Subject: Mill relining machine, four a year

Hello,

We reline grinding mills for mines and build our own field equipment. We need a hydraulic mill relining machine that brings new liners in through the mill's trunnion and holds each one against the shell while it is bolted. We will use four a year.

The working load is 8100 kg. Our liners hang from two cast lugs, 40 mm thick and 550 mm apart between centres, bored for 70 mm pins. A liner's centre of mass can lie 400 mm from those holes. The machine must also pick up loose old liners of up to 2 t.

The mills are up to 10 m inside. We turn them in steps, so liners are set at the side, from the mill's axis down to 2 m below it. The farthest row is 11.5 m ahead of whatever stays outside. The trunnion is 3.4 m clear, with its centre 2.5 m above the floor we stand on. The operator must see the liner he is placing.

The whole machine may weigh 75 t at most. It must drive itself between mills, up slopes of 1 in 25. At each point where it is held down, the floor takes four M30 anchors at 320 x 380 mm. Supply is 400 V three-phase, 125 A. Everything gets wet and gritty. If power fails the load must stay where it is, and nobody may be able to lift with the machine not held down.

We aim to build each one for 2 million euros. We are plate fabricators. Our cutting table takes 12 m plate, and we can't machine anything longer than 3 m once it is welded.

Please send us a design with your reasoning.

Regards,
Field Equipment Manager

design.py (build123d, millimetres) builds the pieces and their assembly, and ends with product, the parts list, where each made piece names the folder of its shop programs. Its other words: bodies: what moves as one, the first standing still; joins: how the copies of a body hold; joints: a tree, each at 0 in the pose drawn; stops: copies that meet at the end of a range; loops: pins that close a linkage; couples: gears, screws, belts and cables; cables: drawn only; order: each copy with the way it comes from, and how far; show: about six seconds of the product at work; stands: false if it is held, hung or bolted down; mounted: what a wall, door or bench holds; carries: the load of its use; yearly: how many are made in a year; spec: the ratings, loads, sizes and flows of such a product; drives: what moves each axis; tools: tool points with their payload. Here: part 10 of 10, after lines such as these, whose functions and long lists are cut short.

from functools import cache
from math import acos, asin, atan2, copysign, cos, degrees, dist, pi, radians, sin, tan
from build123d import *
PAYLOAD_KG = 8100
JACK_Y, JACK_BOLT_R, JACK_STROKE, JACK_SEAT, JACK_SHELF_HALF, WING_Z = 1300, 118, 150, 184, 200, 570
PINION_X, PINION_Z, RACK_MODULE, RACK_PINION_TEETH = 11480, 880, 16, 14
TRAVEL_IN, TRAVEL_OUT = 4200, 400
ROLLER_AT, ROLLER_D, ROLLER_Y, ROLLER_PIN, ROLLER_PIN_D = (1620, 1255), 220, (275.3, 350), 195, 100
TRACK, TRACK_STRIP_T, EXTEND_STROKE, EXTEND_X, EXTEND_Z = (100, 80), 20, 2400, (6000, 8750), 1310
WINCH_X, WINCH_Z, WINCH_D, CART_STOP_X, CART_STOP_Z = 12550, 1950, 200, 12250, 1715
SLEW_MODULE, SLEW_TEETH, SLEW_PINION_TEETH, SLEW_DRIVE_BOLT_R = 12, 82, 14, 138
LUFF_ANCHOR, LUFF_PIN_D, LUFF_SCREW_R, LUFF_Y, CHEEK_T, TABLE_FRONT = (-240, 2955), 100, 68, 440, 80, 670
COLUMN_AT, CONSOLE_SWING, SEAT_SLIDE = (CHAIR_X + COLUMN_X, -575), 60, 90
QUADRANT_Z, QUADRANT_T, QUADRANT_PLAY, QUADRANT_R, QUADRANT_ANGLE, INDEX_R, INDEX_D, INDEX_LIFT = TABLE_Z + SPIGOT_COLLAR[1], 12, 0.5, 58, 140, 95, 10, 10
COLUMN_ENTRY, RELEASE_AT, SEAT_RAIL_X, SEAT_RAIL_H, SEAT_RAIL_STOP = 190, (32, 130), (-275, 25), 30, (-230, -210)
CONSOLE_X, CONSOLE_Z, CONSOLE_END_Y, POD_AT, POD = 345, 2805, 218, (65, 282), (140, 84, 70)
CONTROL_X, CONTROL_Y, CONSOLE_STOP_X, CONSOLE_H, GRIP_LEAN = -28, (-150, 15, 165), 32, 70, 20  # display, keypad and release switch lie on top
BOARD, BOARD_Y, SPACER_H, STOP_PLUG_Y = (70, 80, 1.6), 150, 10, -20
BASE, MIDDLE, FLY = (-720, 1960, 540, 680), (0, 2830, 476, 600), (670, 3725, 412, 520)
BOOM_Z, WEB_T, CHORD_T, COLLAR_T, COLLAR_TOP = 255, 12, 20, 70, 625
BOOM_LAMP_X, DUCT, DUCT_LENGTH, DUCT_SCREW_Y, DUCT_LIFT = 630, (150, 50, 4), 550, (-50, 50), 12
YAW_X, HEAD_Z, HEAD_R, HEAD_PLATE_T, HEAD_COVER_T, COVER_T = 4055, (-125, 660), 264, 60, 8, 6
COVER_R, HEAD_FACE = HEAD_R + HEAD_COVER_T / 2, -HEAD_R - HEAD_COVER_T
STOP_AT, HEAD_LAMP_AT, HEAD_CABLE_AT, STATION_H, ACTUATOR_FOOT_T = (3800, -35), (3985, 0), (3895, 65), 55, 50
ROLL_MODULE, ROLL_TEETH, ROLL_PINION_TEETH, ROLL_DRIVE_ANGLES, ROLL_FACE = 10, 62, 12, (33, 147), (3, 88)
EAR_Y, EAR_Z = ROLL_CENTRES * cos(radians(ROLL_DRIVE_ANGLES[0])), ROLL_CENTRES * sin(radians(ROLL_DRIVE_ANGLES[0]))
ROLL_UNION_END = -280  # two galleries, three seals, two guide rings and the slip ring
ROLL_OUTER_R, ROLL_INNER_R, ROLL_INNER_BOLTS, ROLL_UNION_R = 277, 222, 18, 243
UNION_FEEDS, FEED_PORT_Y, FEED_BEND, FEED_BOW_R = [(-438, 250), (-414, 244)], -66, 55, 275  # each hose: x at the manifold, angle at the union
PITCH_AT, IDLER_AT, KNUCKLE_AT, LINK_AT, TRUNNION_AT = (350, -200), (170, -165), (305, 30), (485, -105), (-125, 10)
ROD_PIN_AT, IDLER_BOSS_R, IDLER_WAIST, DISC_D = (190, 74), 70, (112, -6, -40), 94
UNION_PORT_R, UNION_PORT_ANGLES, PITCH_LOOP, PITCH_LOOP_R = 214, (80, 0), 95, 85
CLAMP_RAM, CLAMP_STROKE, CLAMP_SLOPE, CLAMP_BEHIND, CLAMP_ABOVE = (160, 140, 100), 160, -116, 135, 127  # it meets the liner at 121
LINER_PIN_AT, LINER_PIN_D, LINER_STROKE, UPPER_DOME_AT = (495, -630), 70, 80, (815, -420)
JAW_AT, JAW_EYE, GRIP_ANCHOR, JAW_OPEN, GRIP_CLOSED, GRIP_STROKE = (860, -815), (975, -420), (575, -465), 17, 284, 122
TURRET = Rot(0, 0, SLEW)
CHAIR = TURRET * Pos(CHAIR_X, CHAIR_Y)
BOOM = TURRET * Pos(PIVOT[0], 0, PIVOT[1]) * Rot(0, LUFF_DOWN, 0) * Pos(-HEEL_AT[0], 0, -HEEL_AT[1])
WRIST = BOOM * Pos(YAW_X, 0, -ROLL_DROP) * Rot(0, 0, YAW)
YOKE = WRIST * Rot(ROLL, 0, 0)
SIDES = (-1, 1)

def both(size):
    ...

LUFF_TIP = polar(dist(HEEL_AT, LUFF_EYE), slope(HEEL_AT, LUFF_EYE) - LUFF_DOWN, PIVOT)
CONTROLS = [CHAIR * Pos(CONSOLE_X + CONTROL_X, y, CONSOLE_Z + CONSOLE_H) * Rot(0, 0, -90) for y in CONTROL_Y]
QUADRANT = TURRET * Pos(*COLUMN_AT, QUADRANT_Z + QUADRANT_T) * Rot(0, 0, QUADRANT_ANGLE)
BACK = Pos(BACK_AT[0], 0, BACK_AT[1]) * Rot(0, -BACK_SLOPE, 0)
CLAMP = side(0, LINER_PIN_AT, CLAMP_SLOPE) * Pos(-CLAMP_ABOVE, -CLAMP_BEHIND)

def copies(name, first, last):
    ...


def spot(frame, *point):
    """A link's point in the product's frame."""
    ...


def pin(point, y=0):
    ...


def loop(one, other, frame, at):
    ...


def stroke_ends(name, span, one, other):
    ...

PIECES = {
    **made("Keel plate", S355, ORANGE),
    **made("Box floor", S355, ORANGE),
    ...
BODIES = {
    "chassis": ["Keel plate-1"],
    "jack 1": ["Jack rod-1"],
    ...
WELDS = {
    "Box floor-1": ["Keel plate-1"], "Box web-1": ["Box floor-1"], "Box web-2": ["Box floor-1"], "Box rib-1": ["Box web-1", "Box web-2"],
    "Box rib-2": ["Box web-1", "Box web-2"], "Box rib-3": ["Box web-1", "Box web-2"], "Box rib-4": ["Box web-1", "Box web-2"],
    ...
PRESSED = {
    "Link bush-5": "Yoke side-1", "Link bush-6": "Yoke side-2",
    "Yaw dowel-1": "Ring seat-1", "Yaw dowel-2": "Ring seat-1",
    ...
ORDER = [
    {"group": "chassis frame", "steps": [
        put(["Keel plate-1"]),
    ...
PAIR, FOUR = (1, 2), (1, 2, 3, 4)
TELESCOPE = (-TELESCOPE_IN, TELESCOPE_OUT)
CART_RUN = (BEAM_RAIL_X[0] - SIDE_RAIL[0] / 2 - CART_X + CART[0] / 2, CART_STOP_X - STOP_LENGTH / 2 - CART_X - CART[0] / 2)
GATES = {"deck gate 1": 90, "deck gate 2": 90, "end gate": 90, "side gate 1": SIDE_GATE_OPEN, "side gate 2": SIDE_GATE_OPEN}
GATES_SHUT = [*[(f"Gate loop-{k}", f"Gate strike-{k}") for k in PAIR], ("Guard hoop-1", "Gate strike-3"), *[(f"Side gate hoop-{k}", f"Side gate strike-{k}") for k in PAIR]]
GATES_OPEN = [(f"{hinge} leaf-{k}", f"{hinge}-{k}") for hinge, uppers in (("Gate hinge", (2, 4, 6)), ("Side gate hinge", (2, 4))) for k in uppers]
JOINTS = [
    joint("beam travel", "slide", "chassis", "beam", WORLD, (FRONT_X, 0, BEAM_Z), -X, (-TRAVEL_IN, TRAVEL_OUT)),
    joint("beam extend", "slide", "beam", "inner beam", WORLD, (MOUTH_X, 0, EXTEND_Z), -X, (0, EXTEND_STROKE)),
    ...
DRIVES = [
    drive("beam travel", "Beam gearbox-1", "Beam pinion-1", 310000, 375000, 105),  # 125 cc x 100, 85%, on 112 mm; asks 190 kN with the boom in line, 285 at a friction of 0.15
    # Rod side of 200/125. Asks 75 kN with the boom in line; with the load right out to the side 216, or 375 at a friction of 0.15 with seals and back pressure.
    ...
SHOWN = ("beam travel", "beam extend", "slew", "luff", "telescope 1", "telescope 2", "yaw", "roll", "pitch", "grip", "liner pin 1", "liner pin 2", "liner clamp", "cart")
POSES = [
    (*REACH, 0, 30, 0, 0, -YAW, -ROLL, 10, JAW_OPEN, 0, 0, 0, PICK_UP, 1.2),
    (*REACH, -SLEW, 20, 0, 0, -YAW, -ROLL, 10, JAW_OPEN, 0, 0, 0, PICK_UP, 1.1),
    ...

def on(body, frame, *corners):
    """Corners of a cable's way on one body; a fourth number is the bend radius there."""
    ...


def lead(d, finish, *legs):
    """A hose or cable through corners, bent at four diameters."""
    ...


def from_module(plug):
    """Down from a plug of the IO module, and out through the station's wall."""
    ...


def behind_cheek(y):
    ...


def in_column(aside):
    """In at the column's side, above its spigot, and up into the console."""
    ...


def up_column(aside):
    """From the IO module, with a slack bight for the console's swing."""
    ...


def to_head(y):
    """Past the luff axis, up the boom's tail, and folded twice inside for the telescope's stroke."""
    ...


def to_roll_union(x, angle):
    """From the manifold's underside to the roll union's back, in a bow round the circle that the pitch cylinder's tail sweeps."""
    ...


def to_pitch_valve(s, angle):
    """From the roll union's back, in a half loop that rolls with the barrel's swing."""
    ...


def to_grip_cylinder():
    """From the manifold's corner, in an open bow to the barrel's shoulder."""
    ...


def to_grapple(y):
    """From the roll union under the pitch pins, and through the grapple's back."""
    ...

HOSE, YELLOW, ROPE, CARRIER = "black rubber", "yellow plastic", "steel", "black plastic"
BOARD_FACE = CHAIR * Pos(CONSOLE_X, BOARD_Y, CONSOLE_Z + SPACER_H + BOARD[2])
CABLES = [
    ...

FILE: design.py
    lead(4, YELLOW, on("console", CHAIR, (CONSOLE_X + CONSOLE_STOP_X, 0, CONSOLE_Z + 62), (CONSOLE_X + CONSOLE_STOP_X, 0, CONSOLE_Z + 17)), on("console", BOARD_FACE, (52, -70, 5), (52, STOP_PLUG_Y, 5), (31, STOP_PLUG_Y, 5))),
    lead(4, YELLOW, up_column(-6), on("console", CONTROLS[1], (0, 0, -30), (0, 0, -8))),
    *[lead(4, YELLOW, on("console", CONTROLS[1], (0, 0, -8), (0, 0, -30)), on("console", at, (0, 0, -30), (0, 0, -8))) for at in CONTROLS[::2]],
    lead(4, HOSE, on("console", QUADRANT, (INDEX_R, 0, 45), (INDEX_R, 0, 150, 50)), in_column(5), on("console", CHAIR * Pos(CONSOLE_X, 0, CONSOLE_Z), (*RELEASE_AT, 36), (*RELEASE_AT, 62))),
    # Braided grease line along the boom, with a fold for the stroke
    lead(12, ROPE, on("boom", BOOM, (BASE[0] + 60, 155, 602), (1400, 155, 602), (1400, 50, 602), (800, 50, 602), (800, -55, 602), (1600, -55, 602), (1780, -55, 660)),
         on("middle", BOOM, (MIDDLE[1] - 100, -55, COLLAR_TOP + DUCT_LIFT + DUCT[2] + 6))),
    # Head: stop station and lamp
    *[lead(6, YELLOW, from_module(1), on("turret", TURRET, (-640, z - 88, 2300)), to_head(z - 88), on("fly", BOOM, (HEAD_CABLE_AT[0], -170, 425), (HEAD_CABLE_AT[0], -215, 380), (HEAD_CABLE_AT[0], -225, HEAD_CABLE_AT[1] + z),
                         (HEAD_CABLE_AT[0], HEAD_FACE - 110, HEAD_CABLE_AT[1] + z), *way_on))
      for z, way_on in ((3.3, [(STOP_AT[0], HEAD_FACE - 100, 100), (STOP_AT[0], HEAD_FACE - 25, 100), (STOP_AT[0], HEAD_FACE - 25, STOP_AT[1] + 78)]),
                        (-3.3, [(3930, HEAD_FACE - 100, 20), (3935, HEAD_FACE - 10, 0), (HEAD_LAMP_AT[0] - 12, HEAD_FACE - 10, 0)]))],
    # Wrist and grapple
    *[lead(d, finish, on("wrist", WRIST, (x, 50 * s, 250), (x, 50 * s, EAR_Z), (x, (EAR_Y - 56) * s, EAR_Z))) for d, finish, x in ((14, HOSE, -475), (5, YELLOW, -462)) for s in SIDES],
    lead(5, YELLOW, from_module(1), behind_cheek(97), to_head(97), on("fly", BOOM, (3835, 0, 460), (YAW_X - 200, 0, 460))),
    lead(6, YELLOW, on("wrist", WRIST, (-330, 20, 250), (-330, 20, 228), (-305, 0, ROLL_UNION_R), (ROLL_UNION_END, 0, ROLL_UNION_R))),
    *[lead(18, HOSE, to_roll_union(*feed)) for feed in UNION_FEEDS],
    *[lead(d, finish, to_pitch_valve(s, angle)) for d, finish, s, angle in zip((18, 6), (HOSE, YELLOW), SIDES, UNION_PORT_ANGLES)],
    *[lead(d, finish, to_grapple(y), on("grapple", YOKE * BACK, (-40, y, -85))) for d, finish, y in ((10, HOSE, -13), (6, YELLOW, 0), (10, HOSE, 13))],
    lead(10, HOSE, to_grip_cylinder()),
    *[lead(d, finish, on("grapple", YOKE * BACK, (-25, y, -100), (-25, y, -255)), on("grapple", YOKE * CLAMP, (50, 150, -y), (50, 52, -y))) for d, finish, y in ((10, HOSE, 61), (4, YELLOW, -61))],
    *[lead(d, finish, on("grapple", YOKE * BACK, (-20, y * s, -100), (-20, y * s, -190)), on("grapple", YOKE, (645, y * s, z), (x, y * s, z)))
      for d, finish, y in ((10, HOSE, 85), (4, YELLOW, 70)) for s, x, z in ((-1, 531, -700), (1, 593, -630))],
]

product = {
    "name": "Hydraulic mill relining machine, 8100 kg",
    "yearly": 4,
    "pieces": PIECES,
    "bodies": BODIES,
    "joins": [[one, other, "weld"] for one, others in WELDS.items() for other in others] + [[one, other, "press"] for one, other in PRESSED.items()]
             + [[f"Reflector-{k}", "Footrest frame-1", "glue"] for k in PAIR],
    "joints": JOINTS,
    "loops": [
        *[loop("boom", f"luff rod {k}", TURRET, pin(LUFF_TIP, y)) for k, y in zip(PAIR, both(LUFF_Y))],
        loop("link", "grapple", YOKE, pin(LINK_AT)),
        loop("pitch rod", "idler", YOKE, pin(ROD_PIN_AT)),
        loop("grip rod", "grip arm", YOKE, pin(JAW_EYE)),
    ],
    "couples": [
        {"follows": "beam pinion", "drive": "beam travel", "ratio": degrees(2 / RACK_MODULE / RACK_PINION_TEETH), "between": ["Beam pinion-1", "Rack-1"]},
        *[{"follows": f"slew pinion {k}", "drive": "slew", "ratio": SLEW_TEETH / SLEW_PINION_TEETH, "between": [f"Slew pinion-{k}", "Slewing ring-1"]} for k in PAIR],
        *[{"follows": f"roll pinion {k}", "drive": "roll", "ratio": -ROLL_TEETH / ROLL_PINION_TEETH, "between": [f"Roll pinion-{k}", "Roll ring-1"]} for k in PAIR],
        *[{"follows": f"roller {k}", "drive": "beam extend", "ratio": degrees(2 / ROLLER_D), "between": [f"Mouth roller-{k}", f"Track strip-{k}"], "friction": True} for k in PAIR],
        {"follows": "winch drum", "drive": "cart", "ratio": degrees(2 / WINCH_D), "cable": True},  # an open rope wound round the drum
    ],
    "stops": [
        {"joint": "beam travel", "at": -TRAVEL_IN, "between": ["Stop block-1", "Stand upright-1"]},
        {"joint": "beam travel", "at": TRAVEL_OUT, "between": ["Stop block-2", "Stand upright-1"]},
        {"joint": "cart", "at": CART_RUN[0], "between": ["Cart hook-1", "Mouth doubler-1"]},
        {"joint": "cart", "at": CART_RUN[1], "between": ["Cart hook-1", "Stop block-3"]},
        *stroke_ends("beam extend", (0, EXTEND_STROKE), "Beam cylinder rod-1", "Beam cylinder-1"),
        *stroke_ends("telescope 1", TELESCOPE, "Middle cylinder-1", "Middle cylinder rod-1"),
        *stroke_ends("telescope 2", TELESCOPE, "Fly cylinder rod-1", "Fly cylinder-1"),
        *[stop for k in PAIR for stop in stroke_ends(f"liner pin {k}", (0, LINER_STROKE), f"Lock rod-{k}", f"Lock cylinder-{k}")],
        *stroke_ends("liner clamp", (0, CLAMP_STROKE), "Clamp ram-1", "Clamp cylinder-1"),
        *stroke_ends("console swing", (0, CONSOLE_SWING), "Column quadrant-1", "Quadrant screw-1"),
        *stroke_ends("index pin", (0, INDEX_LIFT), "Index pin-1", "Index plunger-1"),
        *stroke_ends("seat slide", (-SEAT_SLIDE, 0), "Seat suspension-1", "Seat rail-1"),
        *[stop for k in FOUR for stop in stroke_ends(f"jack {k}", (0, JACK_STROKE), f"Jack rod-{k}", f"Jack barrel-{k}")],
        *[{"joint": name, "at": 0, "between": list(pair)} for name, pair in zip(GATES, GATES_SHUT)],
        *[{"joint": name, "at": GATES[name], "between": list(pair)} for name, pair in zip(GATES, GATES_OPEN)],
    ],
    "drives": DRIVES,
    "tools": [{"on": "Grapple side-1", "at": spot(YOKE, *pin(LINER_PIN_AT)), "payload_kg": PAYLOAD_KG}],
    "carries": [{"on": copies("Grapple side", 1, 2), "newtons": round(9.81 * PAYLOAD_KG)}],
    "cables": CABLES,
    "order": ORDER,
    # The machine is anchored at its four floor mounts; the access stair stands free on its braked castors.
    "stands": False,
    "mounted": copies("Mount foot", 1, 4),
    "show": [{"move": dict(zip(SHOWN, pose)), "seconds": seconds} for *pose, seconds in POSES],
    "spec": {"grams": 57_500_000, "volts": 400, "watts": 47000},
}
